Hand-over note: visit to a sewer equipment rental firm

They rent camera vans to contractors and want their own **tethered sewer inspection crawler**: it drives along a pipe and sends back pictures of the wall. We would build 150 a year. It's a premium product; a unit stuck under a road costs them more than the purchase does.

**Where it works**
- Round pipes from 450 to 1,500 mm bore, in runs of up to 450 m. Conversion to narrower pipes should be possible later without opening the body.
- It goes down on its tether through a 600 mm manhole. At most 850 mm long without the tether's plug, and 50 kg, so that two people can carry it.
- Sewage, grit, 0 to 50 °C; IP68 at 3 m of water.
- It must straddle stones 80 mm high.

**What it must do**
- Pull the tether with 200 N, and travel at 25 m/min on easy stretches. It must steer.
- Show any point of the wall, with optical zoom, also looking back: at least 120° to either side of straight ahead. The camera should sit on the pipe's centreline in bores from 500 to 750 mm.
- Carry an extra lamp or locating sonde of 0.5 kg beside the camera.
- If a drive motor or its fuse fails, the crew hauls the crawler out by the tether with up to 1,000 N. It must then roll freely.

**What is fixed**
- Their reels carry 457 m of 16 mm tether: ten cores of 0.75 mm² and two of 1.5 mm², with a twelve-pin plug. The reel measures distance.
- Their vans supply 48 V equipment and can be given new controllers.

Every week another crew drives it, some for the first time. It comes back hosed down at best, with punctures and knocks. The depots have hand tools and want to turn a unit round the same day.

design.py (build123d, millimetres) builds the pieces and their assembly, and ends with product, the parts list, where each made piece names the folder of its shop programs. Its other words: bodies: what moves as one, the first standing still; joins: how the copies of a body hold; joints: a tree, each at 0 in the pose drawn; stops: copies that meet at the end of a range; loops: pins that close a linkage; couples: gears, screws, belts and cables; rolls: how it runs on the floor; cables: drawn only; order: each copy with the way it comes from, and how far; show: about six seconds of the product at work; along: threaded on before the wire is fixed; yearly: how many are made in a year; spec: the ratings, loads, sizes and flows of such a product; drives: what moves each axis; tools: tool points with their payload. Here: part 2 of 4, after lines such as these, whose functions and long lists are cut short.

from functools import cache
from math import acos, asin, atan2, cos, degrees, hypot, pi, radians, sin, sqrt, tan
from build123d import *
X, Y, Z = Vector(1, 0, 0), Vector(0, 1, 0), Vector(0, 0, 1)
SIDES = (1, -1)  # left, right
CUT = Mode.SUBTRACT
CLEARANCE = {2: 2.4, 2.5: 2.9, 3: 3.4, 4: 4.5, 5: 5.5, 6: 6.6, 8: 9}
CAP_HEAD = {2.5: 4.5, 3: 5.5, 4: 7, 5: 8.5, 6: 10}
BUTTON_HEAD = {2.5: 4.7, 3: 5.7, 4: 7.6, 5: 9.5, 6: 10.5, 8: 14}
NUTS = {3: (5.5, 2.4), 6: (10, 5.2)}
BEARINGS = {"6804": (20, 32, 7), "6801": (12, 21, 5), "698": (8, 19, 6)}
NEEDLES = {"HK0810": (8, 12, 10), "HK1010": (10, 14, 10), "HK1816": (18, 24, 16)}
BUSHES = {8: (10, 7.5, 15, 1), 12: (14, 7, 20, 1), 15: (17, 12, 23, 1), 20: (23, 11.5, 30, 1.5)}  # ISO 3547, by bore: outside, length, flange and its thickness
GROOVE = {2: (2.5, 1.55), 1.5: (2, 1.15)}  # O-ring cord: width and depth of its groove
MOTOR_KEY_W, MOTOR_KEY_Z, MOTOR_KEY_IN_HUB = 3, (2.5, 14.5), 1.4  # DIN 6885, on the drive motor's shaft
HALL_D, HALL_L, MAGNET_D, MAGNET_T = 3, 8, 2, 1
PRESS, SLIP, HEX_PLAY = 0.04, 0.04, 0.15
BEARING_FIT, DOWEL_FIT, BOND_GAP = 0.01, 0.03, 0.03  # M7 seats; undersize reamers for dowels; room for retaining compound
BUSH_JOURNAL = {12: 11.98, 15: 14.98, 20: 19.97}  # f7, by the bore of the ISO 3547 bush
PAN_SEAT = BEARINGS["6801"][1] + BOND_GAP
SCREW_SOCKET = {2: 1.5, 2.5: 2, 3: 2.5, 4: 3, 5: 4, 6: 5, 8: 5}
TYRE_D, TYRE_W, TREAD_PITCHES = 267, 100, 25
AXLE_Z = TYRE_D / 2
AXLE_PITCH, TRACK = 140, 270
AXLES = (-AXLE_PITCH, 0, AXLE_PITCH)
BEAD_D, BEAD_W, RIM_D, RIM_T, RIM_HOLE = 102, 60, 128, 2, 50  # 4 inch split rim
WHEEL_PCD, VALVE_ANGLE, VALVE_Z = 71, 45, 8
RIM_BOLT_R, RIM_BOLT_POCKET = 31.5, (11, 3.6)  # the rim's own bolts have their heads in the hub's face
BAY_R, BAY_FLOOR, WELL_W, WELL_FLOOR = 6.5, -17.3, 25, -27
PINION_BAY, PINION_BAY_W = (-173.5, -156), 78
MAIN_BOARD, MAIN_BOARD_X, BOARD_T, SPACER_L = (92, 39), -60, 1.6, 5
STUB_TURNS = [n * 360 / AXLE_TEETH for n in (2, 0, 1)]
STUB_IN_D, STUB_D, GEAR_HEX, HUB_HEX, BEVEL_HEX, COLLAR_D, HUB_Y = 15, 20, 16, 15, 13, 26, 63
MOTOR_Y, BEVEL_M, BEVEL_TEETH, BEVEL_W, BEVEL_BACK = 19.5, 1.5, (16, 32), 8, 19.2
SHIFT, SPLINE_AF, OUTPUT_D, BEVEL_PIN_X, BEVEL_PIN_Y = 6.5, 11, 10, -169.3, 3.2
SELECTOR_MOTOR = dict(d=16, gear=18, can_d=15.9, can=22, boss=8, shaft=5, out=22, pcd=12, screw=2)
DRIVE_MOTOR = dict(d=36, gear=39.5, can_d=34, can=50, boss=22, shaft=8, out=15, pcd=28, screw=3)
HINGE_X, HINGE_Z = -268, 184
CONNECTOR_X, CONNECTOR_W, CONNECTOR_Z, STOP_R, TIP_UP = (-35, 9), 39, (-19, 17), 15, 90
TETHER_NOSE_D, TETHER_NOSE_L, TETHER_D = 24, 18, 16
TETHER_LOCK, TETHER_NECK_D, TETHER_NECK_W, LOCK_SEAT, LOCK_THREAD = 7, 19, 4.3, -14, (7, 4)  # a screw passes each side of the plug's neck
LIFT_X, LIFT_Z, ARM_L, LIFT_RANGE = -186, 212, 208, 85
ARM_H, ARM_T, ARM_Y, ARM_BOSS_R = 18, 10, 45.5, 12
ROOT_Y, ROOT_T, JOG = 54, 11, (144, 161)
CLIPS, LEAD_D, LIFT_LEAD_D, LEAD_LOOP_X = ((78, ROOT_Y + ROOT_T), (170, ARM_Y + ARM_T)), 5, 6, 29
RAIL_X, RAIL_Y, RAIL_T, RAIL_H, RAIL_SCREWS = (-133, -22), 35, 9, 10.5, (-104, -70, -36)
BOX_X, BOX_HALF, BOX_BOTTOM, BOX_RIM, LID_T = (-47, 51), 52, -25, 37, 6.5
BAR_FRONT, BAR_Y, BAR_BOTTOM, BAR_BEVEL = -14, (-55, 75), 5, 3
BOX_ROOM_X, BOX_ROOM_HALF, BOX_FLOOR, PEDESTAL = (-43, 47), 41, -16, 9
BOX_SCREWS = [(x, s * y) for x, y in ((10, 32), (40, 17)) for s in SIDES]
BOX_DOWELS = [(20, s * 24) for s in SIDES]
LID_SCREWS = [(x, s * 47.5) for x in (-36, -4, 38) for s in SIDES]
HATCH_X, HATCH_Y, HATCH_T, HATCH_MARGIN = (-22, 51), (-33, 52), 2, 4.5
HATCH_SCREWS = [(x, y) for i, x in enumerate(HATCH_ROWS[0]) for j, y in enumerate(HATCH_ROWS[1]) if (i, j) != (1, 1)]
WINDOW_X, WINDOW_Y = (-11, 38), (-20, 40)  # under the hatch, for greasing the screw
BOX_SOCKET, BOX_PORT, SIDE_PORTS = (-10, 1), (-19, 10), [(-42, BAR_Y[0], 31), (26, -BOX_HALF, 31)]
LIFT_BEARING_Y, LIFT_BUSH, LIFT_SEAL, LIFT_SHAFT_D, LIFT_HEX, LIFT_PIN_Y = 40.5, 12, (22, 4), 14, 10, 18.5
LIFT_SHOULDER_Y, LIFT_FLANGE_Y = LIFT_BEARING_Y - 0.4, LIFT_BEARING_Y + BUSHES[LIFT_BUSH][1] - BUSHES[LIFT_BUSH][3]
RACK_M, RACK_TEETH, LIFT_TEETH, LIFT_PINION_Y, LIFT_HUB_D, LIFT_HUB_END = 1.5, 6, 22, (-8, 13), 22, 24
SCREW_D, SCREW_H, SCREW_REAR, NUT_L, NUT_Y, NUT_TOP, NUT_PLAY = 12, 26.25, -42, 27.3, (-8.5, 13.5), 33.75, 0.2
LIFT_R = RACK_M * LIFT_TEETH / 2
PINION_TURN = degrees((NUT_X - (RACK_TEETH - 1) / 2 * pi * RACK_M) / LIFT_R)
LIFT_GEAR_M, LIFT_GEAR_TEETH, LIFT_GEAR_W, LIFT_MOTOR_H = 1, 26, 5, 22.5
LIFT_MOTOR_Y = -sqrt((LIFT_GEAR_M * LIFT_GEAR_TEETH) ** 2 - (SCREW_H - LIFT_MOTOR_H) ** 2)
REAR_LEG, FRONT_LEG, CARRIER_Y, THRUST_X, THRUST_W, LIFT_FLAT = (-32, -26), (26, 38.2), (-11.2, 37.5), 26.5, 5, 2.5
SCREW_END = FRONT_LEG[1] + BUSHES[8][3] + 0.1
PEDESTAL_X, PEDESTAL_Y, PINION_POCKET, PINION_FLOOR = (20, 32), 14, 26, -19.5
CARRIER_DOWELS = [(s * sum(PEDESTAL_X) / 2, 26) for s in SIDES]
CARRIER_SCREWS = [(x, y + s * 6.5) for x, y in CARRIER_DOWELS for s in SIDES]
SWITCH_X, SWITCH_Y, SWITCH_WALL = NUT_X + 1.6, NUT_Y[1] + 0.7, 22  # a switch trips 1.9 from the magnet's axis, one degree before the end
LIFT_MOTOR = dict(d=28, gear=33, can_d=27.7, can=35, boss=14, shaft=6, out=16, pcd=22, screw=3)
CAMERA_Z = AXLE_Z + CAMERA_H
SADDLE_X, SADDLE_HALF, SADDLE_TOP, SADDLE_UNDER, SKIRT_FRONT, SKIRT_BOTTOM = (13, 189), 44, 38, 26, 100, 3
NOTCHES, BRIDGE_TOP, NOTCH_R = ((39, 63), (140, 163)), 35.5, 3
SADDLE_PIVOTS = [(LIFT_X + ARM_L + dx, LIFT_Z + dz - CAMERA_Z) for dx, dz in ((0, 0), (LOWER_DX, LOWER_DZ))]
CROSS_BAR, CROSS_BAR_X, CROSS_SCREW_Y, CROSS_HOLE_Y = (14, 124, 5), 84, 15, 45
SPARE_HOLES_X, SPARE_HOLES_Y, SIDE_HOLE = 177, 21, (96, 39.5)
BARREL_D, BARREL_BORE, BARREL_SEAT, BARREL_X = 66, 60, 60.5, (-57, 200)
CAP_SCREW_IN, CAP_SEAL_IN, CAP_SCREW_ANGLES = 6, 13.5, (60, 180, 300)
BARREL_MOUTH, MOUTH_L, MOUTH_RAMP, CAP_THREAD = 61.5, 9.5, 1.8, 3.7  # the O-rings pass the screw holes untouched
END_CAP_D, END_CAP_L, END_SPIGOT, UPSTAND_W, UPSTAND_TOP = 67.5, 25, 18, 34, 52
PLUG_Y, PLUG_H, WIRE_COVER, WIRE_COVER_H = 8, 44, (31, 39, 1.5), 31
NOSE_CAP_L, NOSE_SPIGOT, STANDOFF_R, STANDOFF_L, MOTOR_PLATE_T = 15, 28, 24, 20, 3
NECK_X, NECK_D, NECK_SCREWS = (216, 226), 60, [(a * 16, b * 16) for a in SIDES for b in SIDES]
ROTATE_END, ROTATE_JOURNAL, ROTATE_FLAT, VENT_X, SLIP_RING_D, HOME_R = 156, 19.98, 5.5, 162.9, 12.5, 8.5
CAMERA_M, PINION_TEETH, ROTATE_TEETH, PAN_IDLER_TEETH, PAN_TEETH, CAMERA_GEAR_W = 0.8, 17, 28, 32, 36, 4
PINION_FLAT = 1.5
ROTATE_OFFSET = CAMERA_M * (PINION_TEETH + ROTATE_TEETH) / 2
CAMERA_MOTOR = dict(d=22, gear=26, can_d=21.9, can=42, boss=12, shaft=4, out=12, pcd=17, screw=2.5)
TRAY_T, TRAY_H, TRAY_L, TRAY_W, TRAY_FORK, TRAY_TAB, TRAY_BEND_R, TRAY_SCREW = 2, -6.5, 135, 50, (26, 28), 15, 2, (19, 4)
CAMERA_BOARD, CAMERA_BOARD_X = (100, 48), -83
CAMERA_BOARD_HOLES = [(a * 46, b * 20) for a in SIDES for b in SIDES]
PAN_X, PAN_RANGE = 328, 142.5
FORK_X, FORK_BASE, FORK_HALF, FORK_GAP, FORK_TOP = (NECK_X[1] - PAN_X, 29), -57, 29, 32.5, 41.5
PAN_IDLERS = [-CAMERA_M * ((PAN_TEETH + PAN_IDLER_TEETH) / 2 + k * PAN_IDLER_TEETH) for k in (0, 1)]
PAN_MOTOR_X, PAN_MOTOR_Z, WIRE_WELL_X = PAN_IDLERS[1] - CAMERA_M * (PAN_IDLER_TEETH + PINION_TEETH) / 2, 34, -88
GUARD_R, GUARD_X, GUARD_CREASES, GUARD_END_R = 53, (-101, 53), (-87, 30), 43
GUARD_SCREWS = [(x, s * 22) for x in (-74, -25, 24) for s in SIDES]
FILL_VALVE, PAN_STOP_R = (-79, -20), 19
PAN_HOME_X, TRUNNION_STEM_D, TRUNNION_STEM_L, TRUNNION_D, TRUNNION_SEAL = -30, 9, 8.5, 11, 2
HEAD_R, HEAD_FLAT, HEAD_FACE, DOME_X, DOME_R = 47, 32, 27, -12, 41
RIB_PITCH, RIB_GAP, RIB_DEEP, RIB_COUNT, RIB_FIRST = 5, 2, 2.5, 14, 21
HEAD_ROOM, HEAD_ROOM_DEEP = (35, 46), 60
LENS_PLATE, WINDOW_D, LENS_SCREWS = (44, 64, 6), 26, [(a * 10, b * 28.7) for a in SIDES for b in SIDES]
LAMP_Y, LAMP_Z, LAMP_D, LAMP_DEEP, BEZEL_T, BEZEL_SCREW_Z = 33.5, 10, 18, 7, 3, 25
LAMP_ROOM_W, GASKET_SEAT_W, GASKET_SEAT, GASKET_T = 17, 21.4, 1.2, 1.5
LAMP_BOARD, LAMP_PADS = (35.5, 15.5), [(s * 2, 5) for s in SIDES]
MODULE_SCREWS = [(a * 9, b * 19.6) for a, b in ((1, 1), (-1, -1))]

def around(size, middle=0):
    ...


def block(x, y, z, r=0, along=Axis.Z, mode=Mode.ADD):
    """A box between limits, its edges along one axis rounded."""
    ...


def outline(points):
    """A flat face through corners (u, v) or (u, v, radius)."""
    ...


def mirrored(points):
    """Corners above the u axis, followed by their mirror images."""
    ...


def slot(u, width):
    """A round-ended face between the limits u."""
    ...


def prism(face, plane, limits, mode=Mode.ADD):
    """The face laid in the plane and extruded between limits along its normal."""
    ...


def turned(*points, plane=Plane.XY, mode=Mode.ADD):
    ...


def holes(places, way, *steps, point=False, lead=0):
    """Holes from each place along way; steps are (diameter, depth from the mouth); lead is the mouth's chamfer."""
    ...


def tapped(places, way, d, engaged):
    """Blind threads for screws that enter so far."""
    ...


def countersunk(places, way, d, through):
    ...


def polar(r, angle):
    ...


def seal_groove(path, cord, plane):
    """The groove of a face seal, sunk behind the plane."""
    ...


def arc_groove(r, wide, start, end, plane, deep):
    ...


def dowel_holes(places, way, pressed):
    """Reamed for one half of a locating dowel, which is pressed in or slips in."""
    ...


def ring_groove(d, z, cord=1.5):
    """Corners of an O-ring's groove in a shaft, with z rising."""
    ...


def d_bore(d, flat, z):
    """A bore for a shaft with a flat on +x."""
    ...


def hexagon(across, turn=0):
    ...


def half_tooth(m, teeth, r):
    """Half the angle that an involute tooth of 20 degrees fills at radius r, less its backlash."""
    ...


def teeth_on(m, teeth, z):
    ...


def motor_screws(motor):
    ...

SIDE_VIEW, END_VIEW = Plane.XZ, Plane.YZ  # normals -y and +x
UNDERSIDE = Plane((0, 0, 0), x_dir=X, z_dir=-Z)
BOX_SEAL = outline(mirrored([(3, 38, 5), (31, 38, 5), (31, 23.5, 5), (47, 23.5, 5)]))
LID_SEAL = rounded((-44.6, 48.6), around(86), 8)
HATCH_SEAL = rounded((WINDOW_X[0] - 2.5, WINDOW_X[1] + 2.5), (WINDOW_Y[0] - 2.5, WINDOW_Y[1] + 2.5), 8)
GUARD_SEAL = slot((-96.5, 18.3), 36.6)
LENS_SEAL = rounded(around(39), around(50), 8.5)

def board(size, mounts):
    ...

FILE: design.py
@cache
def make_lift_box():
    (rear, front), side = BOX_ROOM_X, BOX_ROOM_HALF
    with BuildPart() as box:
        block(BOX_X, around(2 * BOX_HALF), (BOX_BOTTOM, BOX_RIM))
        block((BOX_X[0], BAR_FRONT), BAR_Y, (BAR_BOTTOM, BOX_RIM))
        block(BOX_ROOM_X, around(2 * side), (PEDESTAL, BOX_RIM), BAY_R, mode=CUT)
        # the lower room leaves two pedestals for the screw carrier
        r, (near, far) = BAY_R, PEDESTAL_X
        prism(outline([(rear, -side, r), (front, -side, r), (front, side, r), (far, side, r), (far, PEDESTAL_Y), (near, PEDESTAL_Y), (near, side, r), (-near, side, r), (-near, PEDESTAL_Y), (rear, PEDESTAL_Y, r)]),
              Plane.XY, (BOX_FLOOR, PEDESTAL), CUT)
        block(around(PINION_POCKET), around(PINION_POCKET, sum(LIFT_PINION_Y) / 2), (PINION_FLOOR, BOX_FLOOR), r, mode=CUT)
        for s in SIDES:
            holes([(0, s * BOX_HALF, 0)], -s * Y, (LIFT_SEAL[0], BOX_HALF - LIFT_FLANGE_Y), lead=0.5)
            holes([(0, s * LIFT_FLANGE_Y, 0)], -s * Y, (BUSHES[LIFT_BUSH][0], LIFT_FLANGE_Y - side), lead=BUSHES[LIFT_BUSH][3])
        holes([(x, y, BOX_FLOOR) for x, y in BOX_SCREWS], -Z, (CLEARANCE[5], BOX_FLOOR - BOX_BOTTOM))
        tapped([(x, y, BOX_RIM) for x, y in LID_SCREWS], -Z, 3, 12 - LID_T)
        tapped([(x, y, PEDESTAL) for x, y in CARRIER_SCREWS], -Z, 4, 8)
        dowel_holes([(x, y, PEDESTAL) for x, y in CARRIER_DOWELS], -Z, True)
        dowel_holes([(x, y, BOX_BOTTOM) for x, y in BOX_DOWELS], Z, False)
        tapped(SIDE_PORTS, Y, 5, 5)
        holes([(BOX_X[1], *BOX_PORT)], -X, (5, 5))
        holes([(BOX_X[0], *BOX_SOCKET)], X, (10, 5))
        seal_groove(BOX_SEAL, 1.5, UNDERSIDE.offset(-BOX_BOTTOM))
    return box.part


BEVEL_TIP = (BAR_FRONT + 0.3, BOX_HALF + BAR_BEVEL + 0.5, LID_T - BAR_BEVEL - 0.3)  # where the bar's chamfer runs out


@cache
def make_lift_lid():
    x, y, z = BEVEL_TIP
    with BuildPart() as lid:
        block(BOX_X, around(2 * BOX_HALF), (0, LID_T))
        block((BOX_X[0], BAR_FRONT), BAR_Y, (0, LID_T))
        prism(outline([(x, z), (x, LID_T), (x - LID_T + z, LID_T)]), SIDE_VIEW, (-BAR_Y[1], -y), CUT)
        turned((0, z), (2 * (LID_T - z), LID_T), (0, LID_T), plane=Plane((x, y, 0)), mode=CUT)
        block((-40, -24), (-40, 40), (0, 4.3), 4.5, mode=CUT)  # room for the spur gears
        block(WINDOW_X, WINDOW_Y, (0, LID_T), BAY_R, mode=CUT)
        seal_groove(LID_SEAL, 1.5, UNDERSIDE)
        seal_groove(HATCH_SEAL, 1.5, Plane.XY.offset(LID_T))
        countersunk([(x, y, LID_T) for x, y in LID_SCREWS], -Z, 3, LID_T)
        tapped([(x, y, LID_T) for x, y in HATCH_SCREWS], -Z, 2.5, 3)
    return lid.part


@cache
def make_hatch():
    with BuildPart() as hatch:
        block(HATCH_X, HATCH_Y, (0, HATCH_T), 1)
        countersunk([(x, y, HATCH_T) for x, y in HATCH_SCREWS], -Z, 2.5, HATCH_T)
    return hatch.part


LIFT_PIN_WAY, LIFT_SEAT_D = Vector(*polar(1, 90 + PINION_TURN)), LIFT_SHAFT_D - 0.02


@cache
def make_lift_shaft():
    end, journal = ROOT_Y + ROOT_T - 0.5, BUSH_JOURNAL[LIFT_BUSH]
    with BuildPart() as shaft:
        half = [(journal, ROOT_Y), (journal, LIFT_SHOULDER_Y), (LIFT_SEAT_D, LIFT_SHOULDER_Y, 0.4)]
        turned((0, ROOT_Y), *half, *[(p[0], -p[1], *p[2:]) for p in reversed(half)], (0, -ROOT_Y))
        for s in SIDES:
            prism(hexagon(LIFT_HEX - 2 * SLIP), Plane.XY, (s * ROOT_Y, s * end))
            tapped([(0, 0, s * end)], -s * Z, 5, 8.5)
        holes([LIFT_PIN_WAY * LIFT_SHAFT_D / 2 + Z * LIFT_PIN_Y], -LIFT_PIN_WAY, (5, LIFT_SHAFT_D))
    return shaft.part


@cache
def make_lift_pinion():
    with BuildPart() as pinion:
        teeth_on(RACK_M, LIFT_TEETH, LIFT_PINION_Y)
        turned((0, LIFT_PINION_Y[1]), (LIFT_HUB_D, LIFT_PINION_Y[1]), (LIFT_HUB_D, LIFT_HUB_END, 0.5), (0, LIFT_HUB_END))
        holes([(0, 0, LIFT_HUB_END)], -Z, (LIFT_SHAFT_D + 0.02, LIFT_HUB_END - LIFT_PINION_Y[0]), lead=0.6)
        holes([(0, LIFT_HUB_D / 2, LIFT_PIN_Y)], -Y, (5, LIFT_HUB_D))
    return pinion.part


@cache
def make_rack_nut():
    """The lift screw's nut; its rack drives the pinion over the whole width of the teeth."""
    tip, root = LIFT_R - RACK_M, LIFT_R + 1.25 * RACK_M
    gap = lambda z: (pi / 2 + 0.08) * RACK_M / 2 + (LIFT_R - z) * tan(radians(20))
    with BuildPart() as nut:
        block(around(NUT_L), NUT_Y, (tip, NUT_TOP), 3.5)
        for k in range(RACK_TEETH + 1):
            x = (k - RACK_TEETH / 2) * pi * RACK_M
            prism(outline([(x - gap(tip), tip), (x + gap(tip), tip), (x + gap(root), root), (x - gap(root), root)]), SIDE_VIEW, around(2 * BOX_HALF), CUT)
        holes([(-NUT_L / 2, 0, SCREW_H)], X, (SCREW_D, NUT_L))
        holes([(0, NUT_Y[1], SCREW_H)], -Y, (MAGNET_D + 0.1, MAGNET_T))
    return nut.part


CARRIER_TOP, CHANNEL_Y = BOX_RIM - 0.5, (NUT_Y[0] - NUT_PLAY, NUT_Y[1] + NUT_PLAY)


@cache
def make_screw_carrier():
    """The nut slides under the channel's roof, and the channel's ends are the lift's hard stops."""
    (rear, face), (right, left), near = REAR_LEG, CARRIER_Y, PEDESTAL_X[0]
    with BuildPart() as carrier:
        prism(outline([(rear, right), (FRONT_LEG[1], right), (FRONT_LEG[1], left, 2), (near, left), (near, SWITCH_WALL, 5.5), (-near, SWITCH_WALL, 5.5), (-near, left), (rear, left)]), Plane.XY, (PEDESTAL, CARRIER_TOP))
        block(REAR_LEG, (-39, 11), (PEDESTAL, CARRIER_TOP + 2.5))
        block((face, FRONT_LEG[0]), CHANNEL_Y, (PEDESTAL, NUT_TOP + 0.1), 3.2, mode=CUT)
        block(around(LIFT_HUB_D + 4), (CHANNEL_Y[1], SWITCH_WALL), (PEDESTAL, LIFT_HUB_D / 2 + 1), mode=CUT)
        seats = ((16 - BEARING_FIT, THRUST_X + THRUST_W), (BUSHES[8][0], FRONT_LEG[1]))
        holes([(rear, 0, SCREW_H)], X, (BEARINGS["698"][1] + BOND_GAP, 10), *((d, x - rear) for d, x in seats), lead=0.3)
        holes([(FRONT_LEG[1], 0, SCREW_H)], -X, BUSHES[8][:2], lead=BUSHES[8][3])
        holes([(rear, LIFT_MOTOR_Y, LIFT_MOTOR_H)], X, (LIFT_MOTOR["boss"], face - rear))
        countersunk([(rear, LIFT_MOTOR_Y + y, LIFT_MOTOR_H + h) for y, h in motor_screws(LIFT_MOTOR)], X, 3, face - rear)
        holes([(x, y, CARRIER_TOP) for x, y in CARRIER_SCREWS], -Z, (8, CARRIER_TOP - PEDESTAL - 8), (CLEARANCE[4], CARRIER_TOP - PEDESTAL))
        holes([(-7, 0, CARRIER_TOP)], -Z, (5, CARRIER_TOP - NUT_TOP))  # for grease
        dowel_holes([(x, y, PEDESTAL) for x, y in CARRIER_DOWELS], Z, False)
        holes([(s * SWITCH_X, SWITCH_WALL, SCREW_H) for s in SIDES], -Y, (HALL_D + 0.1, SWITCH_WALL - CHANNEL_Y[1]))
    return carrier.part


def set_screw_gear(m, teeth, wide, hub_d, hub_l, screw):
    """A spur gear above z = 0 with its hub below, tapped for a set screw on +x."""
    teeth_on(m, teeth, (0, wide))
    turned((0, -hub_l), (hub_d, -hub_l, 0.3), (hub_d, 0), (0, 0))
    holes([(hub_d / 2, 0, -hub_l / 2)], -X, (screw, hub_d / 2))


@cache
def make_lift_gear():
    with BuildPart() as gear:
        set_screw_gear(LIFT_GEAR_M, LIFT_GEAR_TEETH, LIFT_GEAR_W, 14, 5, 3)
        d_bore(LIFT_MOTOR["shaft"], LIFT_FLAT, (-5, LIFT_GEAR_W))
    return gear.part


@cache
def make_saddle():
    with BuildPart() as saddle:
        block(SADDLE_X, around(2 * SADDLE_HALF), (SADDLE_UNDER, SADDLE_TOP))
        for rear, front in NOTCHES:  # seats of the band clamps
            revolve(outline([(rear, BRIDGE_TOP, NOTCH_R), (front, BRIDGE_TOP, NOTCH_R), (front, 2 * SADDLE_HALF), (rear, 2 * SADDLE_HALF)]), Axis.X, mode=CUT)
        for s in SIDES:
            block((SADDLE_X[0], SKIRT_FRONT), (s * RAIL_Y, s * SADDLE_HALF), (SKIRT_BOTTOM, SADDLE_UNDER))
            (x0, z0), (x1, z1) = SADDLE_PIVOTS
            tapped([(x0, s * SADDLE_HALF, z0)], -s * Y, 6, 9)
            holes([(x1, s * SADDLE_HALF, z1)], -s * Y, (6, SADDLE_HALF - RAIL_Y))
        holes([(SADDLE_X[0], 0, 0)], X, (BARREL_D, SADDLE_X[1] - SADDLE_X[0]))
        holes([(x, s * y, SADDLE_TOP) for x, y in ((CROSS_BAR_X, CROSS_SCREW_Y), (SPARE_HOLES_X, SPARE_HOLES_Y)) for s in SIDES], -Z, (4, SADDLE_TOP - SADDLE_UNDER))
        tapped([(*SIDE_HOLE, SADDLE_TOP)], -Z, 4, 6)
    return saddle.part


@cache
def make_cross_bar():
    with BuildPart() as bar:
        block(around(CROSS_BAR[0]), around(CROSS_BAR[1]), (0, CROSS_BAR[2]), 1)
        countersunk([(0, s * CROSS_SCREW_Y, CROSS_BAR[2]) for s in SIDES], -Z, 4, CROSS_BAR[2])
        holes([(0, CROSS_HOLE_Y, 0)], Z, (4, CROSS_BAR[2]))
    return bar.part


# Camera barrel: z runs forward, x up
BARREL_L = BARREL_X[1] - BARREL_X[0]
SPIGOT_D, SHOULDER_D, SHOULDER_L = BARREL_SEAT - 0.08, BARREL_MOUTH - 0.08, MOUTH_L - 0.5
RADIALS = [Vector(*polar(1, a)) for a in CAP_SCREW_ANGLES]


@cache
def make_barrel():
    with BuildPart() as barrel:
        end = lambda seat: [(BARREL_MOUTH, 0, 0.4), (BARREL_MOUTH, MOUTH_L), (BARREL_SEAT, MOUTH_L + MOUTH_RAMP), (BARREL_SEAT, seat + 1), (BARREL_BORE, seat + 3)]
        turned((BARREL_D, 0), (BARREL_D, BARREL_L), *[(d, BARREL_L - z, *more) for d, z, *more in end(NOSE_SPIGOT)], *reversed(end(END_SPIGOT)))
        for way in RADIALS:
            countersunk([way * BARREL_D / 2 + Z * z for z in (CAP_SCREW_IN, BARREL_L - CAP_SCREW_IN)], -way, 3, 4)
    return barrel.part


def spigot(way, length):
    """Corners of a cap's spigot with its O-ring groove, from the flange at z = 0."""
    wide, deep = GROOVE[2]
    a, b, root = way * (CAP_SEAL_IN - wide / 2), way * (CAP_SEAL_IN + wide / 2), BARREL_SEAT - 2 * deep
    return [(SHOULDER_D, 0), (SHOULDER_D, way * SHOULDER_L, 0.3), (SPIGOT_D, way * SHOULDER_L), (SPIGOT_D, a), (root, a), (root, b), (SPIGOT_D, b), (SPIGOT_D, way * length, 0.6)]


def cap_threads(z):
    for way in RADIALS:
        tapped([way * SHOULDER_D / 2 + Z * z], -way, 3, CAP_THREAD)


@cache
def make_end_cap():
    with BuildPart() as cap:
        with BuildSketch() as flange:
            Circle(END_CAP_D / 2)
            Rectangle(UPSTAND_TOP, UPSTAND_W, align=(Align.MIN, Align.CENTER))
            fillet(flange.vertices().group_by(Axis.X)[-2], 6.5)
            fillet(flange.vertices().group_by(Axis.X)[-1], 3)
        extrude(amount=-END_CAP_L)
        chamfer(cap.edges().group_by(Axis.Z)[0], 0.8)
        turned((0, 0), *spigot(1, END_SPIGOT), (0, END_SPIGOT))
        holes([(0, 0, END_SPIGOT)], -Z, (44, END_SPIGOT + END_CAP_L - 5))
        # wire chamber behind the sockets
        block(around(WIRE_COVER[1] - 4, WIRE_COVER_H), around(WIRE_COVER[0] - 4), (-END_CAP_L, -8), 4.5, mode=CUT)
        block(around(WIRE_COVER[1], WIRE_COVER_H), around(WIRE_COVER[0]), (-END_CAP_L, WIRE_COVER[2] - END_CAP_L), 4.5, mode=CUT)
        tapped([(PLUG_H, s * PLUG_Y, 0) for s in SIDES], -Z, 10, 5)
        cap_threads(CAP_SCREW_IN)
    return cap.part


@cache
def make_wire_cover():
    with BuildPart() as cover:
        block(around(WIRE_COVER[1] - 0.4), around(WIRE_COVER[0] - 0.4), (0, WIRE_COVER[2]), 4.5)
    return cover.part


STANDOFFS = [polar(STANDOFF_R, a) for a in (0, 120, 240)]


@cache
def make_nose_cap():
    top, back, seat = NOSE_CAP_L, -NOSE_SPIGOT, 32 - BEARING_FIT
    with BuildPart() as cap:
        turned((35, top, 0.5), (BARREL_D, top, 0.6), (BARREL_D, 0), *spigot(-1, NOSE_SPIGOT), (seat, back, 0.4), (seat, back + 7), (28.5, back + 7), (28.5, top - 14), (seat, top - 14), (seat, top - 7), (35, top - 7))
        tapped([(x, y, back) for x, y in STANDOFFS], Z, 3, 6)
        cap_threads(-CAP_SCREW_IN)
    return cap.part


ROTATE_BEARINGS = (BARREL_X[1] - NOSE_SPIGOT, BARREL_X[1] + NOSE_CAP_L - 14)
ROTATE_SEAT = ROTATE_BEARINGS[0] - 3


@cache
def make_rotate_shaft():
    (back, face), clip, shoulder = NECK_X, ROTATE_BEARINGS[0] - 0.1, ROTATE_BEARINGS[1] + 7
    with BuildPart() as shaft:
        turned((7, ROTATE_END, 0.4), (11.98, ROTATE_END, 0.4), (11.98, ROTATE_SEAT), (ROTATE_JOURNAL, ROTATE_SEAT, 0.5), (ROTATE_JOURNAL, clip - 1.3), (19, clip - 1.3), (19, clip), (ROTATE_JOURNAL, clip),
               (ROTATE_JOURNAL, shoulder), (22, shoulder, 0.3), (22, back), (NECK_D, back, 1), (NECK_D, face, 1), (19.96, face), (19.96, face + 4, 0.5), (7, face + 4, 0.5), plane=Plane.XY.offset(-face))
        holes([(x, y, back - face) for x, y in NECK_SCREWS], Z, (7.5, 4.2), (CLEARANCE[4], face - back))
        block((ROTATE_FLAT, 7), around(12), (ROTATE_END - face, ROTATE_SEAT - 1 - face), mode=CUT)
        holes([(ROTATE_FLAT, 0, VENT_X - face)], -X, (1.5, ROTATE_FLAT))  # lets the fork's dry gas past the slip ring into the barrel
    return shaft.part


@cache
def make_rotate_wheel():
    with BuildPart() as wheel:
        set_screw_gear(CAMERA_M, ROTATE_TEETH, 5, 20, 7.5, 4)
        holes([(0, 0, -7.5)], Z, (12, 12.5), lead=0.3)
        holes([(HOME_R, 0, 5)], -Z, (MAGNET_D + 0.1, MAGNET_T))
    return wheel.part


@cache
def make_camera_pinion():
    with BuildPart() as pinion:
        teeth_on(CAMERA_M, PINION_TEETH, (0, CAMERA_GEAR_W))
        turned((0, -2), (10, -2, 0.3), (10, 0), (0, 0))
        d_bore(CAMERA_MOTOR["shaft"], PINION_FLAT, (-2, CAMERA_GEAR_W))
    return pinion.part


@cache
def make_motor_plate():
    with BuildPart() as plate:
        turned((0, 0), (58, 0), (58, MOTOR_PLATE_T), (0, MOTOR_PLATE_T))
        for places, d in (([(0, 0)], SLIP_RING_D + 0.1), ([(-ROTATE_OFFSET, 0)], CAMERA_MOTOR["boss"]), (STANDOFFS, CLEARANCE[3]), ([(HOME_R, 0)], HALL_D + 0.1),
                          ([(x - ROTATE_OFFSET, y) for x, y in motor_screws(CAMERA_MOTOR)], CLEARANCE[2.5]), ([(TRAY_SCREW[1], s * TRAY_SCREW[0]) for s in SIDES], 3)):
            holes([(x, y, 0) for x, y in places], Z, (d, MOTOR_PLATE_T))
    return plate.part


@cache
def make_board_tray():
    t, r = TRAY_T, TRAY_BEND_R
    with BuildPart() as tray:
        prism(outline([(-TRAY_L, 0), (0, 0, r + t), (0, TRAY_TAB), (-t, TRAY_TAB), (-t, t, r), (-TRAY_L, t)]), SIDE_VIEW, around(TRAY_W))
        block((-TRAY_FORK[1], 10), around(TRAY_FORK[0]), (0, TRAY_TAB), 4, mode=CUT)
        holes([(0, s * TRAY_SCREW[0], TRAY_SCREW[1] - TRAY_H) for s in SIDES], -X, (CLEARANCE[3], t))
        holes([(CAMERA_BOARD_X + x, y, 0) for x, y in CAMERA_BOARD_HOLES], Z, (CLEARANCE[3], t))
    return tray.part


def make_camera_board():
    return board(CAMERA_BOARD, CAMERA_BOARD_HOLES)


# Fork and head: x runs forward, z along the pan axis
FORK_RELIEF_DEEP = 5.5


@cache
def make_fork():
    rear, front = FORK_X
    with BuildPart() as fork:
        prism(outline(mirrored([(FORK_BASE, FORK_GAP, 6.5), (front, FORK_GAP), (front, FORK_TOP), (rear, FORK_TOP, 3)])), SIDE_VIEW, around(2 * FORK_HALF))
        for s in SIDES:
            holes([(0, 0, s * FORK_TOP)], -s * Z, (PAN_SEAT, 5), (18, FORK_RELIEF_DEEP), lead=0.3)
            holes([(0, 0, s * (FORK_TOP - FORK_RELIEF_DEEP))], -s * Z, (TRUNNION_D + 0.05, FORK_TOP - FORK_GAP), lead=0.5)
            holes([(x, y, s * FORK_TOP) for x, y in GUARD_SCREWS if x > FORK_BASE], -s * Z, (3, FORK_TOP - FORK_GAP))
            tapped([(x, y, s * FORK_TOP) for x, y in GUARD_SCREWS if x < FORK_BASE], -s * Z, 3, 7)
        # pan motor, its train and the wire ways
        holes([(PAN_MOTOR_X, 0, -FORK_TOP)], Z, (23, FORK_TOP + PAN_MOTOR_Z))
        holes([(PAN_MOTOR_X, 0, FORK_TOP)], -Z, (23, FORK_TOP - PAN_MOTOR_Z - 3), (CAMERA_MOTOR["boss"], FORK_TOP - PAN_MOTOR_Z))
        holes([(PAN_MOTOR_X + x, y, PAN_MOTOR_Z + 3) for x, y in motor_screws(CAMERA_MOTOR)], -Z, (CLEARANCE[2.5], 3))
        holes([(x, 0, FORK_TOP) for x in PAN_IDLERS], -Z, (4 - DOWEL_FIT, 5.5), (3.8, 6.1), lead=0.3)
        holes([(-PAN_STOP_R, 0, -FORK_TOP)], Z, (3 + BOND_GAP, FORK_TOP - FORK_GAP))
        holes([(PAN_HOME_X, 0, -FORK_TOP)], Z, (HALL_D + 0.1, FORK_TOP - FORK_GAP))
        holes([(WIRE_WELL_X, 0, -FORK_TOP)], Z, (12, FORK_TOP + 6))
        holes([(rear, 0, 0)], X, (25, 1.15), (20, 4.5), (8, WIRE_WELL_X - rear))
        tapped([(rear, y, z) for y, z in NECK_SCREWS], X, 4, 6.2)
        holes([(FILL_VALVE[0], -FORK_HALF, FILL_VALVE[1])], Y, (6, 8), (5, FORK_HALF - 5))
    return fork.part


def guard_profile():
    """Corners (x, radius) of the guard's crown about the rotate axis."""
    (rear, front), (a, b) = GUARD_X, GUARD_CREASES
    return [(rear, GUARD_END_R), (a, GUARD_R), (b, GUARD_R), (front, GUARD_END_R)]


@cache
def make_guard():
    with BuildPart() as guard:
        turned((0, GUARD_X[0]), *[(2 * r, x) for x, r in guard_profile()], (0, GUARD_X[1]), plane=Plane((0, 0, -FORK_TOP), x_dir=-Z, z_dir=X))
        block(GUARD_X, around(2 * FORK_HALF), (0, GUARD_R), mode=Mode.INTERSECT)
        prism(slot((PAN_MOTOR_X - 12, 16.3), 32.6), Plane.XY, (0, 5.2), CUT)  # gear room and wire way
        prism(slot((PAN_MOTOR_X - 11, 8), 14), Plane.XY, (0, 8.5), CUT)
        seal_groove(GUARD_SEAL, 1.5, UNDERSIDE)
        holes([(x, y, GUARD_R - FORK_TOP) for x, y in GUARD_SCREWS], -Z, (6, GUARD_R - FORK_TOP - 3), (CLEARANCE[3], GUARD_R - FORK_TOP))
    return guard.part


TRUNNION_L = FORK_TOP - HEAD_FLAT


def trunnion(head):
    """Corners of a pivot of the head. Its O-ring is smaller than the bearing's bore, and passes it untouched."""
    stem, d, (bore, _, wide) = TRUNNION_STEM_D + PRESS, TRUNNION_D - SLIP, BEARINGS["6801"]
    step = TRUNNION_L - wide
    return [(stem, -TRUNNION_STEM_L, 0.5), (stem, 0), (d, 0), *ring_groove(d, TRUNNION_SEAL), (d, step), (bore, step, 0.3), (bore, TRUNNION_L), (14.5, TRUNNION_L), (14.5, TRUNNION_L + head)]


@cache
def make_pan_wheel():
    top = TRUNNION_L + 0.5
    with BuildPart() as wheel:
        turned((0, -TRUNNION_STEM_L), *trunnion(0.5), (0, top))
        teeth_on(CAMERA_M, PAN_TEETH, (top, top + CAMERA_GEAR_W))
    return wheel.part


@cache
def make_hollow_trunnion():
    with BuildPart() as pin:
        turned((6, -TRUNNION_STEM_L, 0.5), *trunnion(1.2), (6, TRUNNION_L + 1.2, 1.5))
    return pin.part


@cache
def make_pan_idler():
    with BuildPart() as idler:
        teeth_on(CAMERA_M, PAN_IDLER_TEETH, (0, CAMERA_GEAR_W))
        turned((0, -0.4), (20, -0.4), (20, CAMERA_GEAR_W + 0.5), (0, CAMERA_GEAR_W + 0.5))
        holes([(0, 0, CAMERA_GEAR_W + 0.5)], -Z, (4.05, CAMERA_GEAR_W + 1), lead=0.3)
    return idler.part


def head_radius(x):
    return HEAD_R - DOME_R + sqrt(DOME_R ** 2 - min(x - DOME_X, 0) ** 2)


RIB_GROOVES = [(x, head_radius(x) - RIB_DEEP) for x in (RIB_FIRST - RIB_GAP - k * RIB_PITCH for k in range(RIB_COUNT))]  # rear edge, floor radius
WIRE_SLOT_D, WIRE_SLOT_Y, WIRE_SLOT_X = 25, 14, (HEAD_FACE - 5.8, HEAD_FACE - 2.8)


def lamp_slot(wide):
    return slot(around(2 * LAMP_Z + wide), wide)

@cache
def make_head_shell():
    with BuildPart() as head:
        with BuildSketch():
            with BuildLine():
                Polyline((DOME_X - DOME_R, HEAD_R - DOME_R), (DOME_X - DOME_R, 0), (HEAD_FACE, 0), (HEAD_FACE, HEAD_R), (DOME_X, HEAD_R))
                RadiusArc((DOME_X, HEAD_R), (DOME_X - DOME_R, HEAD_R - DOME_R), -DOME_R)
            make_face()
            with Locations(*RIB_GROOVES):
                Rectangle(RIB_GAP, HEAD_R, align=Align.MIN, mode=CUT)
        revolve(axis=Axis.X)
        block((DOME_X - DOME_R, HEAD_FACE), around(2 * HEAD_R + 2), around(2 * HEAD_FLAT), mode=Mode.INTERSECT)
        block((HEAD_FACE - HEAD_ROOM_DEEP, HEAD_FACE), around(HEAD_ROOM[0]), around(HEAD_ROOM[1]), BAY_R, Axis.X, CUT)
        for s in SIDES:
            for wide, deep in ((LAMP_ROOM_W, LAMP_DEEP), (GASKET_SEAT_W, GASKET_SEAT)):
                prism(lamp_slot(wide), Plane((0, s * LAMP_Y, 0), x_dir=Z, z_dir=X), (HEAD_FACE - deep, HEAD_FACE), CUT)
            holes([(WIRE_SLOT_X[1], s * WIRE_SLOT_Y, 0)], -X, (WIRE_SLOT_D, WIRE_SLOT_X[1] - WIRE_SLOT_X[0]))
            holes([(0, 0, s * HEAD_FLAT)], -s * Z, (TRUNNION_STEM_D, HEAD_FLAT - HEAD_ROOM[1] / 2), lead=0.4)
        tapped([(HEAD_FACE, y, z) for y, z in LENS_SCREWS], -X, 2.5, 4.5)
        tapped([(HEAD_FACE, s * LAMP_Y, t * BEZEL_SCREW_Z) for s in SIDES for t in SIDES], -X, 2.5, 5)
        holes([(PAN_HOME_X, 0, -HEAD_FLAT)], Z, (MAGNET_D + 0.1, MAGNET_T + 0.2))  # the magnet lies under a skin of epoxy
        arc_groove(PAN_STOP_R, 3.2, 180 - PAN_RANGE - 1, 180 + PAN_RANGE + 1, UNDERSIDE.offset(HEAD_FLAT), 3)
    return head.part


@cache
def make_lens_plate():
    wide, high, thick = LENS_PLATE
    with BuildPart() as plate:
        block(around(wide), around(high), (0, thick), 2)
        holes([(0, 0, thick)], -Z, (WINDOW_D + 0.2, 3), (20, thick), lead=0.5)
        holes([(x, y, thick) for x, y in LENS_SCREWS], -Z, (5, 2.5), (CLEARANCE[2.5], thick))
        tapped([(x, y, 0) for x, y in MODULE_SCREWS], Z, 2.5, 3)
        seal_groove(LENS_SEAL, 1.5, UNDERSIDE)
    return plate.part


@cache
def make_lamp_bezel():
    with BuildPart() as bezel:
        turned((0, 0), (2 * HEAD_R - 1, 0), (2 * HEAD_R - 1, BEZEL_T), (0, BEZEL_T))
        block((LENS_PLATE[0] / 2 + 0.5, HEAD_R), around(2 * HEAD_FLAT - 1), (0, BEZEL_T), mode=Mode.INTERSECT)
        holes([(LAMP_Y, s * LAMP_Z, BEZEL_T) for s in SIDES], -Z, (LAMP_D + 0.2, 2), (15, BEZEL_T))
        holes([(LAMP_Y, s * BEZEL_SCREW_Z, BEZEL_T) for s in SIDES], -Z, (CLEARANCE[2.5], BEZEL_T))
    return bezel.part


@cache
def make_lamp_gasket():
    with BuildPart() as gasket:
        prism(lamp_slot(GASKET_SEAT_W - 0.2), Plane.XY, (0, GASKET_T))
        prism(lamp_slot(LAMP_ROOM_W + 0.2), Plane.XY, (0, GASKET_T), CUT)
    return gasket.part


def make_lamp_board():
    with BuildPart() as pcb:
        prism(slot(around(LAMP_BOARD[0]), LAMP_BOARD[1]), Plane.XY, (0, BOARD_T))
    return pcb.part


# Bought parts. Bushes, seals, O-rings and spring pins have their fitted sizes, and a bearing's balls or needles are one with its outer ring
def socket(d, top, deep):
    prism(hexagon(SCREW_SOCKET[d] * (0.8 if d < 4 else 1)), Plane.XY, (top - deep, top), CUT)


@cache
def make_cap_screw(d, length):
    with BuildPart() as screw:
        turned((0, -length), (d, -length, 0.12 * d), (d, 0), (CAP_HEAD[d], 0), (CAP_HEAD[d], d, 0.08 * d), (0, d))
        socket(d, d, 0.55 * d)
    return screw.part


@cache
def make_button_screw(d, length):
    head, high = BUTTON_HEAD[d], 0.55 * d
    with BuildPart() as screw:
        turned((0, -length), (d, -length, 0.12 * d), (d, 0), (head, 0), (head, 0.15 * high), (0.9 * head, 0.45 * high), (0.72 * head, 0.8 * high), (0.55 * head, high), (0, high))
        socket(d, high, 0.7 * high)
    return screw.part


@cache
def make_flat_screw(d, length):
    with BuildPart() as screw:
        turned((0, -length), (d, -length, 0.12 * d), (d, -0.62 * d), (2.24 * d, 0), (0, 0))
        socket(d, 0, 0.45 * d)
    return screw.part


@cache
def make_set_screw(d, length):
    with BuildPart() as screw:
        turned((0, -length), (d, -length, 0.12 * d), (d, 0), (0, 0))
        prism(hexagon(d / 2), Plane.XY, (-0.5 * d, 0), CUT)
    return screw.part


@cache
def make_shoulder_screw(d, length, thread, thread_l):
    head, high = 1.65 * d, 0.7 * d
    with BuildPart() as screw:
        turned((0, -thread_l), (thread, -thread_l, 0.6), (thread, 0), (d - SLIP, 0), (d - SLIP, length), (head, length), (head, length + high, 0.5), (0, length + high))
        prism(hexagon(d / 2), Plane.XY, (length + 0.4 * high, length + high), CUT)
    return screw.part


@cache
def make_ring(bore, outside, length):
    """Washers, spacers, wrapped bushes and spring pins."""
    with BuildPart() as ring:
        turned((bore, 0), (outside, 0), (outside, length), (bore, length))
    return ring.part


@cache
def make_pin(d, length, chamfer=0.1):
    """Dowels, magnets, plugs and windows."""
    with BuildPart() as pin:
        turned((0, 0), (d, 0, chamfer), (d, length, chamfer), (0, length))
    return pin.part


@cache
def make_nut(d):
    across, high = NUTS[d]
    with BuildPart() as nut:
        prism(hexagon(across), Plane.XY, (0, high))
        holes([(0, 0, 0)], Z, (d, high))
    return nut.part


def make_standoff():
    with BuildPart() as standoff:
        prism(hexagon(5.5), Plane.XY, (0, STANDOFF_L))
        turned((0, -6), (3, -6, 0.3), (3, 0), (0, 0))
        holes([(0, 0, STANDOFF_L)], -Z, (3, 7))
    return standoff.part


def make_pivot_bush():
    with BuildPart() as bush:
        turned((8, -1), (15, -1), (15, 0), (10, 0), (10, 9, 0.5), (8, 9))
    return bush.part


@cache
def make_flanged_bush(bore):
    """Its flange lies above z = 0."""
    outside, length, flange, thick = BUSHES[bore]
    with BuildPart() as bush:
        turned((bore + SLIP, thick - length), (outside, thick - length, 0.4), (outside, 0), (flange, 0), (flange, thick), (bore + SLIP, thick, 0.5))
    return bush.part


@cache
def make_needle_bearing(size):
    shaft, outside, wide = NEEDLES[size]
    bore, lip = shaft + 0.03, shaft + 0.6
    with BuildPart() as bearing:
        turned((lip, 0), (outside, 0, 0.4), (outside, wide, 0.4), (lip, wide), (lip, wide - 1.2), (bore, wide - 1.2), (bore, 1.2), (lip, 1.2))
    return bearing.part


SCREW_THREAD, SCREW_JOURNAL = (REAR_LEG[1] + 1.5, THRUST_X), 7.98


def make_lift_screw():
    """A rolled trapezoidal screw, sold with its ends turned; both journals slip into their bearings."""
    (rear, face), (start, end) = REAR_LEG, SCREW_THREAD
    with BuildPart() as screw:
        turned((0, SCREW_REAR), (5.98, SCREW_REAR, 0.4), (5.98, rear), (SCREW_JOURNAL, rear, 0.3), (SCREW_JOURNAL, face + 0.3), (9.4, face + 0.3), (9.4, start), (SCREW_D, start, 1), (SCREW_D, end, 0.5),
               (SCREW_JOURNAL, end), (SCREW_JOURNAL, SCREW_END, 0.3), (0, SCREW_END))
        block((LIFT_FLAT, 4), around(6), (SCREW_REAR, rear - 0.3), mode=CUT)
        holes([(0, 0, SCREW_END)], -Z, (5, 10.5))
    return screw.part


def make_clip(bore, outside, thick, gap):
    with BuildPart() as clip:
        turned((bore, 0), (outside, 0), (outside, thick), (bore, thick))
        block((-outside, 0), around(gap), (0, thick), mode=CUT)
    return clip.part


@cache
def make_inner_ring(size):
    bore, outside, wide = BEARINGS[size]
    d = bore + 0.32 * (outside - bore)
    with BuildPart() as ring:
        turned((bore, 0, 0.2), (d, 0), (d, wide), (bore, wide, 0.2))
    return ring.part


@cache
def make_outer_ring(size):
    """With the balls and seals."""
    bore, outside, wide = BEARINGS[size]
    d, land = bore + 0.32 * (outside - bore) + 0.08, bore + 0.72 * (outside - bore)
    with BuildPart() as ring:
        turned((d, 0.3), (land, 0.3), (land, 0), (outside, 0, 0.2), (outside, wide, 0.2), (land, wide), (land, wide - 0.3), (d, wide - 0.3))
    return ring.part


@cache
def make_lip_seal(shaft, outside, wide):
    """Its closed face is on top."""
    room = outside - shaft
    with BuildPart() as seal:
        turned((outside, 0, 0.2), (outside, wide, 0.2), (shaft + 0.2 * room, wide), (shaft, 0.9 * wide), (shaft, 0.8 * wide), (shaft + 0.2 * room, 0.6 * wide), (shaft, 0.3 * wide), (shaft, 0.2 * wide),
               (shaft + 0.25 * room, 0), (shaft + 0.45 * room, 0), (shaft + 0.45 * room, 0.7 * wide), (shaft + 0.75 * room, 0.7 * wide), (shaft + 0.75 * room, 0))
    return seal.part


@cache
def make_twin_seal(shaft, outside, wide):
    """Two sprung lips back to back, with grease between them: one shuts against the water, one against the gas fill."""
    room = outside - shaft
    half = [(outside, 0, 0.2), (shaft + 0.75 * room, 0), (shaft + 0.75 * room, 0.4 * wide), (shaft + 0.45 * room, 0.4 * wide), (shaft + 0.45 * room, 0), (shaft + 0.25 * room, 0), (shaft, 0.15 * wide), (shaft, 0.22 * wide)]
    with BuildPart() as seal:
        turned(*half, (shaft + 0.25 * room, wide / 2), *[(d, wide - z, *more) for d, z, *more in reversed(half)])
    return seal.part


def make_pressure_seal(shaft, outside, wide):
    """Two short sprung lips back to back; the steel-cored web between them reaches almost to the shaft, and backs whichever lip the pressure loads."""
    room = outside - shaft
    half = [(outside, 0, 0.2), (shaft + 0.7 * room, 0), (shaft + 0.7 * room, 0.3 * wide), (shaft + 0.35 * room, 0.3 * wide), (shaft + 0.35 * room, 0), (shaft + 0.15 * room, 0), (shaft, 0.1 * wide), (shaft, 0.17 * wide),
            (shaft + 0.1 * room, 0.35 * wide), (shaft + 0.5, 0.4 * wide)]
    with BuildPart() as seal:
        turned(*half, *[(d, wide - z, *more) for d, z, *more in reversed(half)])
    return seal.part


@cache
def make_o_ring(bore, cord):
    with BuildPart() as ring:
        Torus((bore + cord) / 2, cord / 2)
    return ring.part


def make_face_seal(path, cord):
    """An O-ring as it lies in the groove that seal_groove() cuts below z = 0."""
    rim = path.outer_wire().moved(Pos(0, 0, cord / 2 - GROOVE[cord][1]))
    with BuildPart() as ring:
        with BuildSketch(Plane(rim @ 0, z_dir=rim % 0)):
            Circle(cord / 2)
        sweep(path=rim)
    return ring.part


def make_motor_case(motor):
    back = -motor["gear"] - motor["can"]
    with BuildPart() as case:
        turned((0, back), (motor["can_d"], back, 1), (motor["can_d"], -motor["gear"]), (motor["d"], -motor["gear"]), (motor["d"], 0, 0.3), (motor["boss"] - 0.04, 0), (motor["boss"] - 0.04, 2, 0.3),
               (motor["shaft"] + 0.06, 2), (motor["shaft"] + 0.06, -4), (motor["shaft"] + 2.2, -4), (motor["shaft"] + 2.2, -7), (0, -7))
        holes([(x, y, 0) for x, y in motor_screws(motor)], -Z, (motor["screw"], 6))
        for s in SIDES:
            block(around(0.6, s * 0.25 * motor["d"]), around(2.8), (back - 2.5, back))  # terminals
    return case.part


def make_motor_shaft(motor):
    d, out = motor["shaft"], motor["out"]
    with BuildPart() as shaft:
        turned((0, -6.9), (d + 2, -6.9), (d + 2, -4.1), (d, -4.1), (d, out, 0.3), (0, out))
        if motor is DRIVE_MOTOR:
            block((0, d / 2 + MOTOR_KEY_IN_HUB - 0.2), around(MOTOR_KEY_W), MOTOR_KEY_Z)
        elif motor is not SELECTOR_MOTOR:
            block((d / 2 - 0.5, d), around(d), (4, out), mode=CUT)
    return shaft.part


def bevel_gear(teeth, mate, back, hub_d, pin_z, phase):
    """A stock straight bevel gear with its apex on the origin; the soft hub on its back is faced and cross-drilled."""
    m, cone = BEVEL_M, atan2(teeth, mate)
    r, z, virtual = m * teeth / 2, m * mate / 2, teeth / cos(cone)
    small = 1 - BEVEL_W / hypot(r, z)
    spot = lambda h: (r + h * cos(cone), z - h * sin(cone))
    thick = lambda h: radians(half_tooth(m, virtual, m * virtual / 2 + h)) * (m * virtual / 2 + h) - 0.04
    heights = (-1.4 * m, -0.5 * m, 0, 0.5 * m, 0.95 * m)
    large = [Vector(spot(h)[0], s * thick(h), spot(h)[1]) for s in SIDES for h in heights[::s]]
    tooth = Solid.make_loft([Wire.make_polygon([p * k for p in large]) for k in (0.99, small + 0.01)], ruled=True)
    root_r, root_z = spot(-1.25 * m)
    behind = root_z + 0.8
    turned((2 * root_r, root_z), (2 * root_r * small, root_z * small), (0, root_z * small), (0, back), (hub_d, back), (hub_d, behind), (2 * root_r - 1.2, behind))
    add([tooth.rotate(Axis.Z, (k + phase) * 360 / teeth) for k in range(teeth)])
    holes([(15, 0, pin_z)], -X, (3, 30))


def make_bevel_pinion():
    with BuildPart() as gear:
        bevel_gear(*BEVEL_TEETH, -AXLE_PITCH - PINION_BAY[0] - 1.05, 18, -AXLE_PITCH - BEVEL_PIN_X, 0.5)
        holes([(0, 0, 0)], Z, (OUTPUT_D + 0.02, 40))
    return gear.part


def make_bevel_wheel():
    with BuildPart() as gear:
        bevel_gear(*BEVEL_TEETH[::-1], BEVEL_BACK, 24, MOTOR_Y - BEVEL_PIN_Y, 0)
        prism(hexagon(BEVEL_HEX, 30), Plane.XY, (0, BEVEL_BACK), CUT)
    return gear.part


# Tread blocks: place on the crown (radius, across), lean, outline (round, across), share of a pitch
CHEVRON = [(-12, -7), (-2, -9), (2, -5), (11, -7), (12, 2), (5, 3), (3, 8), (-5, 8), (-7, 2), (-12, 1)]
BLOCK = [(-11, -6), (-1, -7), (1, -3), (10, -5), (11, 5), (2, 7), (-2, 4), (-10, 6)]
LUG = [(-9, -6), (9, -6), (8, 3), (5, 9), (-5, 9), (-8, 3)]
SMALL_LUG = [(-3, -6), (3, -6), (3, 5), (-3, 5)]
TREAD = [((132.4, 9), 6, CHEVRON, 0), ((128.6, 27.5), 20, BLOCK, 0.45), ((119.5, 43), 54, LUG, 0), ((121.5, 41.5), 50, SMALL_LUG, 0.5)]
CASING = [(120, 0), (118.3, 16), (113, 31), (88, 43.5), (64, 22)]  # inside the tyre, from crown to bead


def make_tyre():
    bead, flange = BEAD_D / 2, BEAD_W / 2
    with BuildPart() as tyre:
        with BuildSketch(Plane.XZ):
            with BuildLine():
                Polyline(CASING[-1], (bead, 19), (bead, flange), (61, flange), (64.3, 33), (64.3, 39))
                ThreePointArc((64.3, 39), (75, 46), (87, TYRE_W / 2 - 1))
                Polyline((87, TYRE_W / 2 - 1), (87.5, TYRE_W / 2), (89, TYRE_W / 2), (89.5, TYRE_W / 2 - 1))  # kerb rib
                ThreePointArc((89.5, TYRE_W / 2 - 1), (106, 45), (118, 34))
                ThreePointArc((118, 34), (123.3, 18), (125.5, 0))
                Line((125.5, 0), CASING[0])
                ThreePointArc(*CASING[:3])
                ThreePointArc(*CASING[2:])
            make_face()
            mirror(about=Plane.XZ)
        revolve(axis=Axis.Z)
        knobs = []
        for (r, across), lean, shape, share in TREAD:
            top = Plane((r, 0, across), x_dir=Y, z_dir=(cos(radians(lean)), 0, sin(radians(lean))))
            knob = Solid.extrude(top * outline(shape), top.z_dir * -10)
            pair = (knob.rotate(Axis.Z, share * 360 / TREAD_PITCHES), knob.rotate(Axis.X, 180).rotate(Axis.Z, (share + 0.5) * 360 / TREAD_PITCHES))
            knobs += [one.rotate(Axis.Z, k * 360 / TREAD_PITCHES) for one in pair for k in range(TREAD_PITCHES)]
        add(knobs, clean=False)
    return tyre.part


def make_inner_tube():
    """Blown up against the casing."""
    inside = [(118.5, 0), (116.8, 15.7), (111.8, 30), (88, 42), (65, 20.8)]
    with BuildPart() as tube:
        with BuildSketch(Plane.XZ):
            with BuildLine():
                for wall in (CASING, inside):
                    ThreePointArc(*wall[:3])
                    ThreePointArc(*wall[2:])
                Polyline(CASING[-1], (51.2, 17), (51.2, 0), (52.7, 0), (52.7, 16), inside[-1])
                Line(CASING[0], inside[0])
            make_face()
            mirror(about=Plane.XZ)
        revolve(axis=Axis.Z)
        turned((0, 37), (7, 37), (7, 52.5), (0, 52.5), plane=Plane((0, 0, VALVE_Z), z_dir=X))
        turned((0, 0), (6, 0), (6, 13), (8, 13), (8, 22, 1), (0, 22), plane=Plane((40.5, 0, VALVE_Z)))  # bent valve with its cap
    return tube.part


def make_rim_half():
    """The halves have four bolts of their own, which can be undone only off the hub."""
    flange, t = BEAD_W / 2, RIM_T
    with BuildPart() as rim:
        turned((RIM_HOLE, 0), (95, 0, 2.5), (95, 13), (BEAD_D, 17), (BEAD_D, flange), (122, flange), (RIM_D, 33), (RIM_D, 37, 0.6), (RIM_D - 2 * t, 37, 0.6), (RIM_D - 2 * t, 34), (120, flange + t),
               (BEAD_D - 2 * t, flange + t, 2), (BEAD_D - 2 * t, 18), (91, 14), (91, t, 1.5), (RIM_HOLE, t))
        holes([(*polar(WHEEL_PCD / 2, VALVE_ANGLE + 90 * k), 0) for k in range(4)], Z, (CLEARANCE[8], t))
        holes([(*polar(RIM_BOLT_R, 90 * k), 0) for k in range(4)], Z, (CLEARANCE[6], t))
        holes([(44, 0, VALVE_Z)], X, (8, 8))
    return rim.part


BOOT_END, BOOT_WAY = Vector(-158, 0, -34), Vector(-0.86, 0, -0.51)


def make_tether_plug():
    """The tether's twelve-pin plug with its wrapped strain relief."""
    # Its nose is a stainless shell with its own O-ring, which holds the tether's strength member; shell and wrap are one piece
    face, wraps = CONNECTOR_X[0], 48
    spine = Edge.make_spline([(face, 0, 0), BOOT_END], tangents=[-X, BOOT_WAY])
    rings = [Wire.make_circle(14.5 - 5.5 * k / wraps - 0.6 * (k % 2), Plane(spine @ (k / wraps), x_dir=Y, z_dir=spine % (k / wraps))) for k in range(wraps + 1)]
    with BuildPart() as plug:
        add(Solid.make_loft(rings, ruled=True))
        d, (a, b) = TETHER_NOSE_D - SLIP, around(TETHER_NECK_W, TETHER_LOCK)
        turned((0, 0), (d, 0), (d, a), (TETHER_NECK_D, a), (TETHER_NECK_D, b), (d, b), (d, TETHER_NOSE_L, 0.8), (0, TETHER_NOSE_L), plane=END_VIEW.offset(face))
    return plug.part


SOCKET_COLLAR, PLUG_BORE = 2.5, 8.75  # the soft plugs stretch over their sockets


def make_lead_socket():
    with BuildPart() as body:
        turned((0, -5), (10, -5, 0.4), (10, 0), (13, 0), (13, SOCKET_COLLAR, 0.4), (9, SOCKET_COLLAR), (9, SOCKET_COLLAR + 7, 0.5), (0, SOCKET_COLLAR + 7))
    return body.part


def moulded_plug(*steps):
    """A moulded lead plug: steps are corners of its outside, from the mouth."""
    with BuildPart() as plug:
        turned((PLUG_BORE, 0), *steps, (0, steps[-1][1]), (0, 7), (PLUG_BORE, 7))
    return plug.part


LEAD_PLUG_L, CAMERA_PLUG_L, ELBOW = 28, 46, (8, 39)


def make_lead_plug():
    return moulded_plug((13, 0), (13, 16), (11, 18), (10, LEAD_PLUG_L))


def make_twin_lead_plug():
    return moulded_plug((13, 0), (13, LEAD_PLUG_L, 0.3))


def make_camera_plug():
    return moulded_plug((12, 0), (12, 12), (9, 14), (9, 30), (13, 32), (13, CAMERA_PLUG_L, 0.3))


def make_lamp_pigtail():
    """The pigtail for extra lamps, closed by its dummy plug."""
    return moulded_plug((15, 0, 1), (15, 18), (14, 19), (14, 29), (16, 30), (16, 43, 0.5), (14, 43), (14, 44), (16, 44, 0.5), (16, 62), (11, 67), (11, 81, 2))


def make_elbow_plug():
    with BuildPart() as plug:
        turned((0, 0), (13, 0), (13, 14.5, 2), (0, 14.5))
        turned((0, 0), (12, 0), (12, 24), (10, 26), (9, ELBOW[1]), (0, ELBOW[1]), plane=Plane((0, 0, ELBOW[0]), z_dir=X))
        holes([(0, 0, 0)], Z, (PLUG_BORE, 7))
    return plug.part


def make_fill_valve():
    with BuildPart() as valve:
        turned((0, -5), (6, -5, 0.4), (6, 0), (9, 0), (9, 2), (7.5, 2), (7.5, 6.5, 1.5), (0, 6.5))
    return valve.part


CLIP_LEADS = (LEAD_D / 2 + 0.1, (ARM_H / 2 + 3.8, ARM_H / 2 + 3.9 + LEAD_D))  # inward from the arm's face; heights


def make_lead_clip():
    (inward, heights), t = CLIP_LEADS, 1.2
    with BuildPart() as clip:
        plane = Plane((0, inward, 0), x_dir=Z, z_dir=X)
        prism(slot((heights[0] - inward - t, heights[1] + inward + t), 2 * (inward + t)), plane, around(10))
        block(around(10), (-t, 0), (-5, heights[0]))
        prism(slot((heights[0] - inward, heights[1] + inward), 2 * inward), plane, around(10), CUT)
        holes([(0, 0, 0)], -Y, (CLEARANCE[4], t))
    return clip.part


BAND_W, BAND_T, BAND_X = 12.7, 0.7, [notch[0] + 10 for notch in NOTCHES]


def make_band_clamp():
    """A worm-drive band, drawn round the barrel and over the saddle's bridge."""
    edge = degrees(asin(SADDLE_UNDER / BRIDGE_TOP))
    leaves = edge - degrees(acos(BARREL_D / 2 / BRIDGE_TOP))

    def loop(out):
        (a, b), (c, d) = polar(BARREL_D / 2 + out, leaves), polar(BRIDGE_TOP + out, edge)
        return Wire([Edge.make_line((a, b), (c, d)), Edge.make_three_point_arc((c, d), (0, BRIDGE_TOP + out), (-c, d)), Edge.make_line((-c, d), (-a, b)), Edge.make_three_point_arc((-a, b), (0, -BARREL_D / 2 - out), (a, b))])

    with BuildPart() as clamp:
        prism(Face(loop(BAND_T), [loop(0)]), END_VIEW, around(BAND_W))
    return clamp.part


def make_clamp_screw():
    """The band's worm screw in its housing."""
    screw = Plane((0, 0, 5.2), x_dir=X, z_dir=Y)
    with BuildPart() as housing:
        block(around(BAND_W), (-2, 15), (0, 3.5))
        turned((0, -5), (5, -5), (5, -2), (10, -2, 1), (10, 15, 1), (0, 15), plane=screw)
        prism(hexagon(8), screw, (-10, -5))
    return housing.part


MODULE_L, MODULE_H = 54, 33


def make_zoom_module():
    with BuildPart() as module:
        block(around(30), around(MODULE_H), (-MODULE_L, 0), 2)
        block(around(30), around(44.5), (-2, 0), 5)
        turned((14, 2.5), (18, 2.5, 0.4), (18, 0), (0, 0), (0, 2.2), (8, 1.9), (14, 1))  # front lens
        holes([(x, y, 0) for x, y in MODULE_SCREWS], -Z, (CLEARANCE[2.5], 2))
    return module.part


# Places
def at(point, way=Z):
    return Plane(Vector(point), z_dir=way).location


def across(x, z, side, y=0, turn=0):
    """z outward on that side, x forward."""
    return Plane((x, side * y, z), x_dir=X, z_dir=side * Y).location * Rot(0, 0, turn)


def ahead(x, y, z, turn=0):
    """z forward, x up."""
    return Plane((x, y, z), x_dir=Z, z_dir=X).location * Rot(0, 0, turn)


def up(z):
    return Pos(0, 0, z)


FLIP = Rot(180, 0, 0)
BODY, LIFT, HINGE, CAMERA, PAN = up(AXLE_Z), Pos(LIFT_X, 0, LIFT_Z), Pos(HINGE_X, 0, HINGE_Z), up(CAMERA_Z), Pos(PAN_X, 0, CAMERA_Z)
STUBS = [across(x, AXLE_Z, s, 0, turn) for s in SIDES for x, turn in zip(AXLES, STUB_TURNS)]
REAR_STUBS, MIDDLE_STUBS, OTHER_STUBS, WHEEL_STUBS = ([STUBS[k] for k in some] for some in ((0, 3), (1, 4), (1, 2, 4, 5), (0, 2, 3, 5)))
WHEELS = [place * up(TRACK / 2) * Rot(0, 0, VALVE_ANGLE) for place in WHEEL_STUBS]
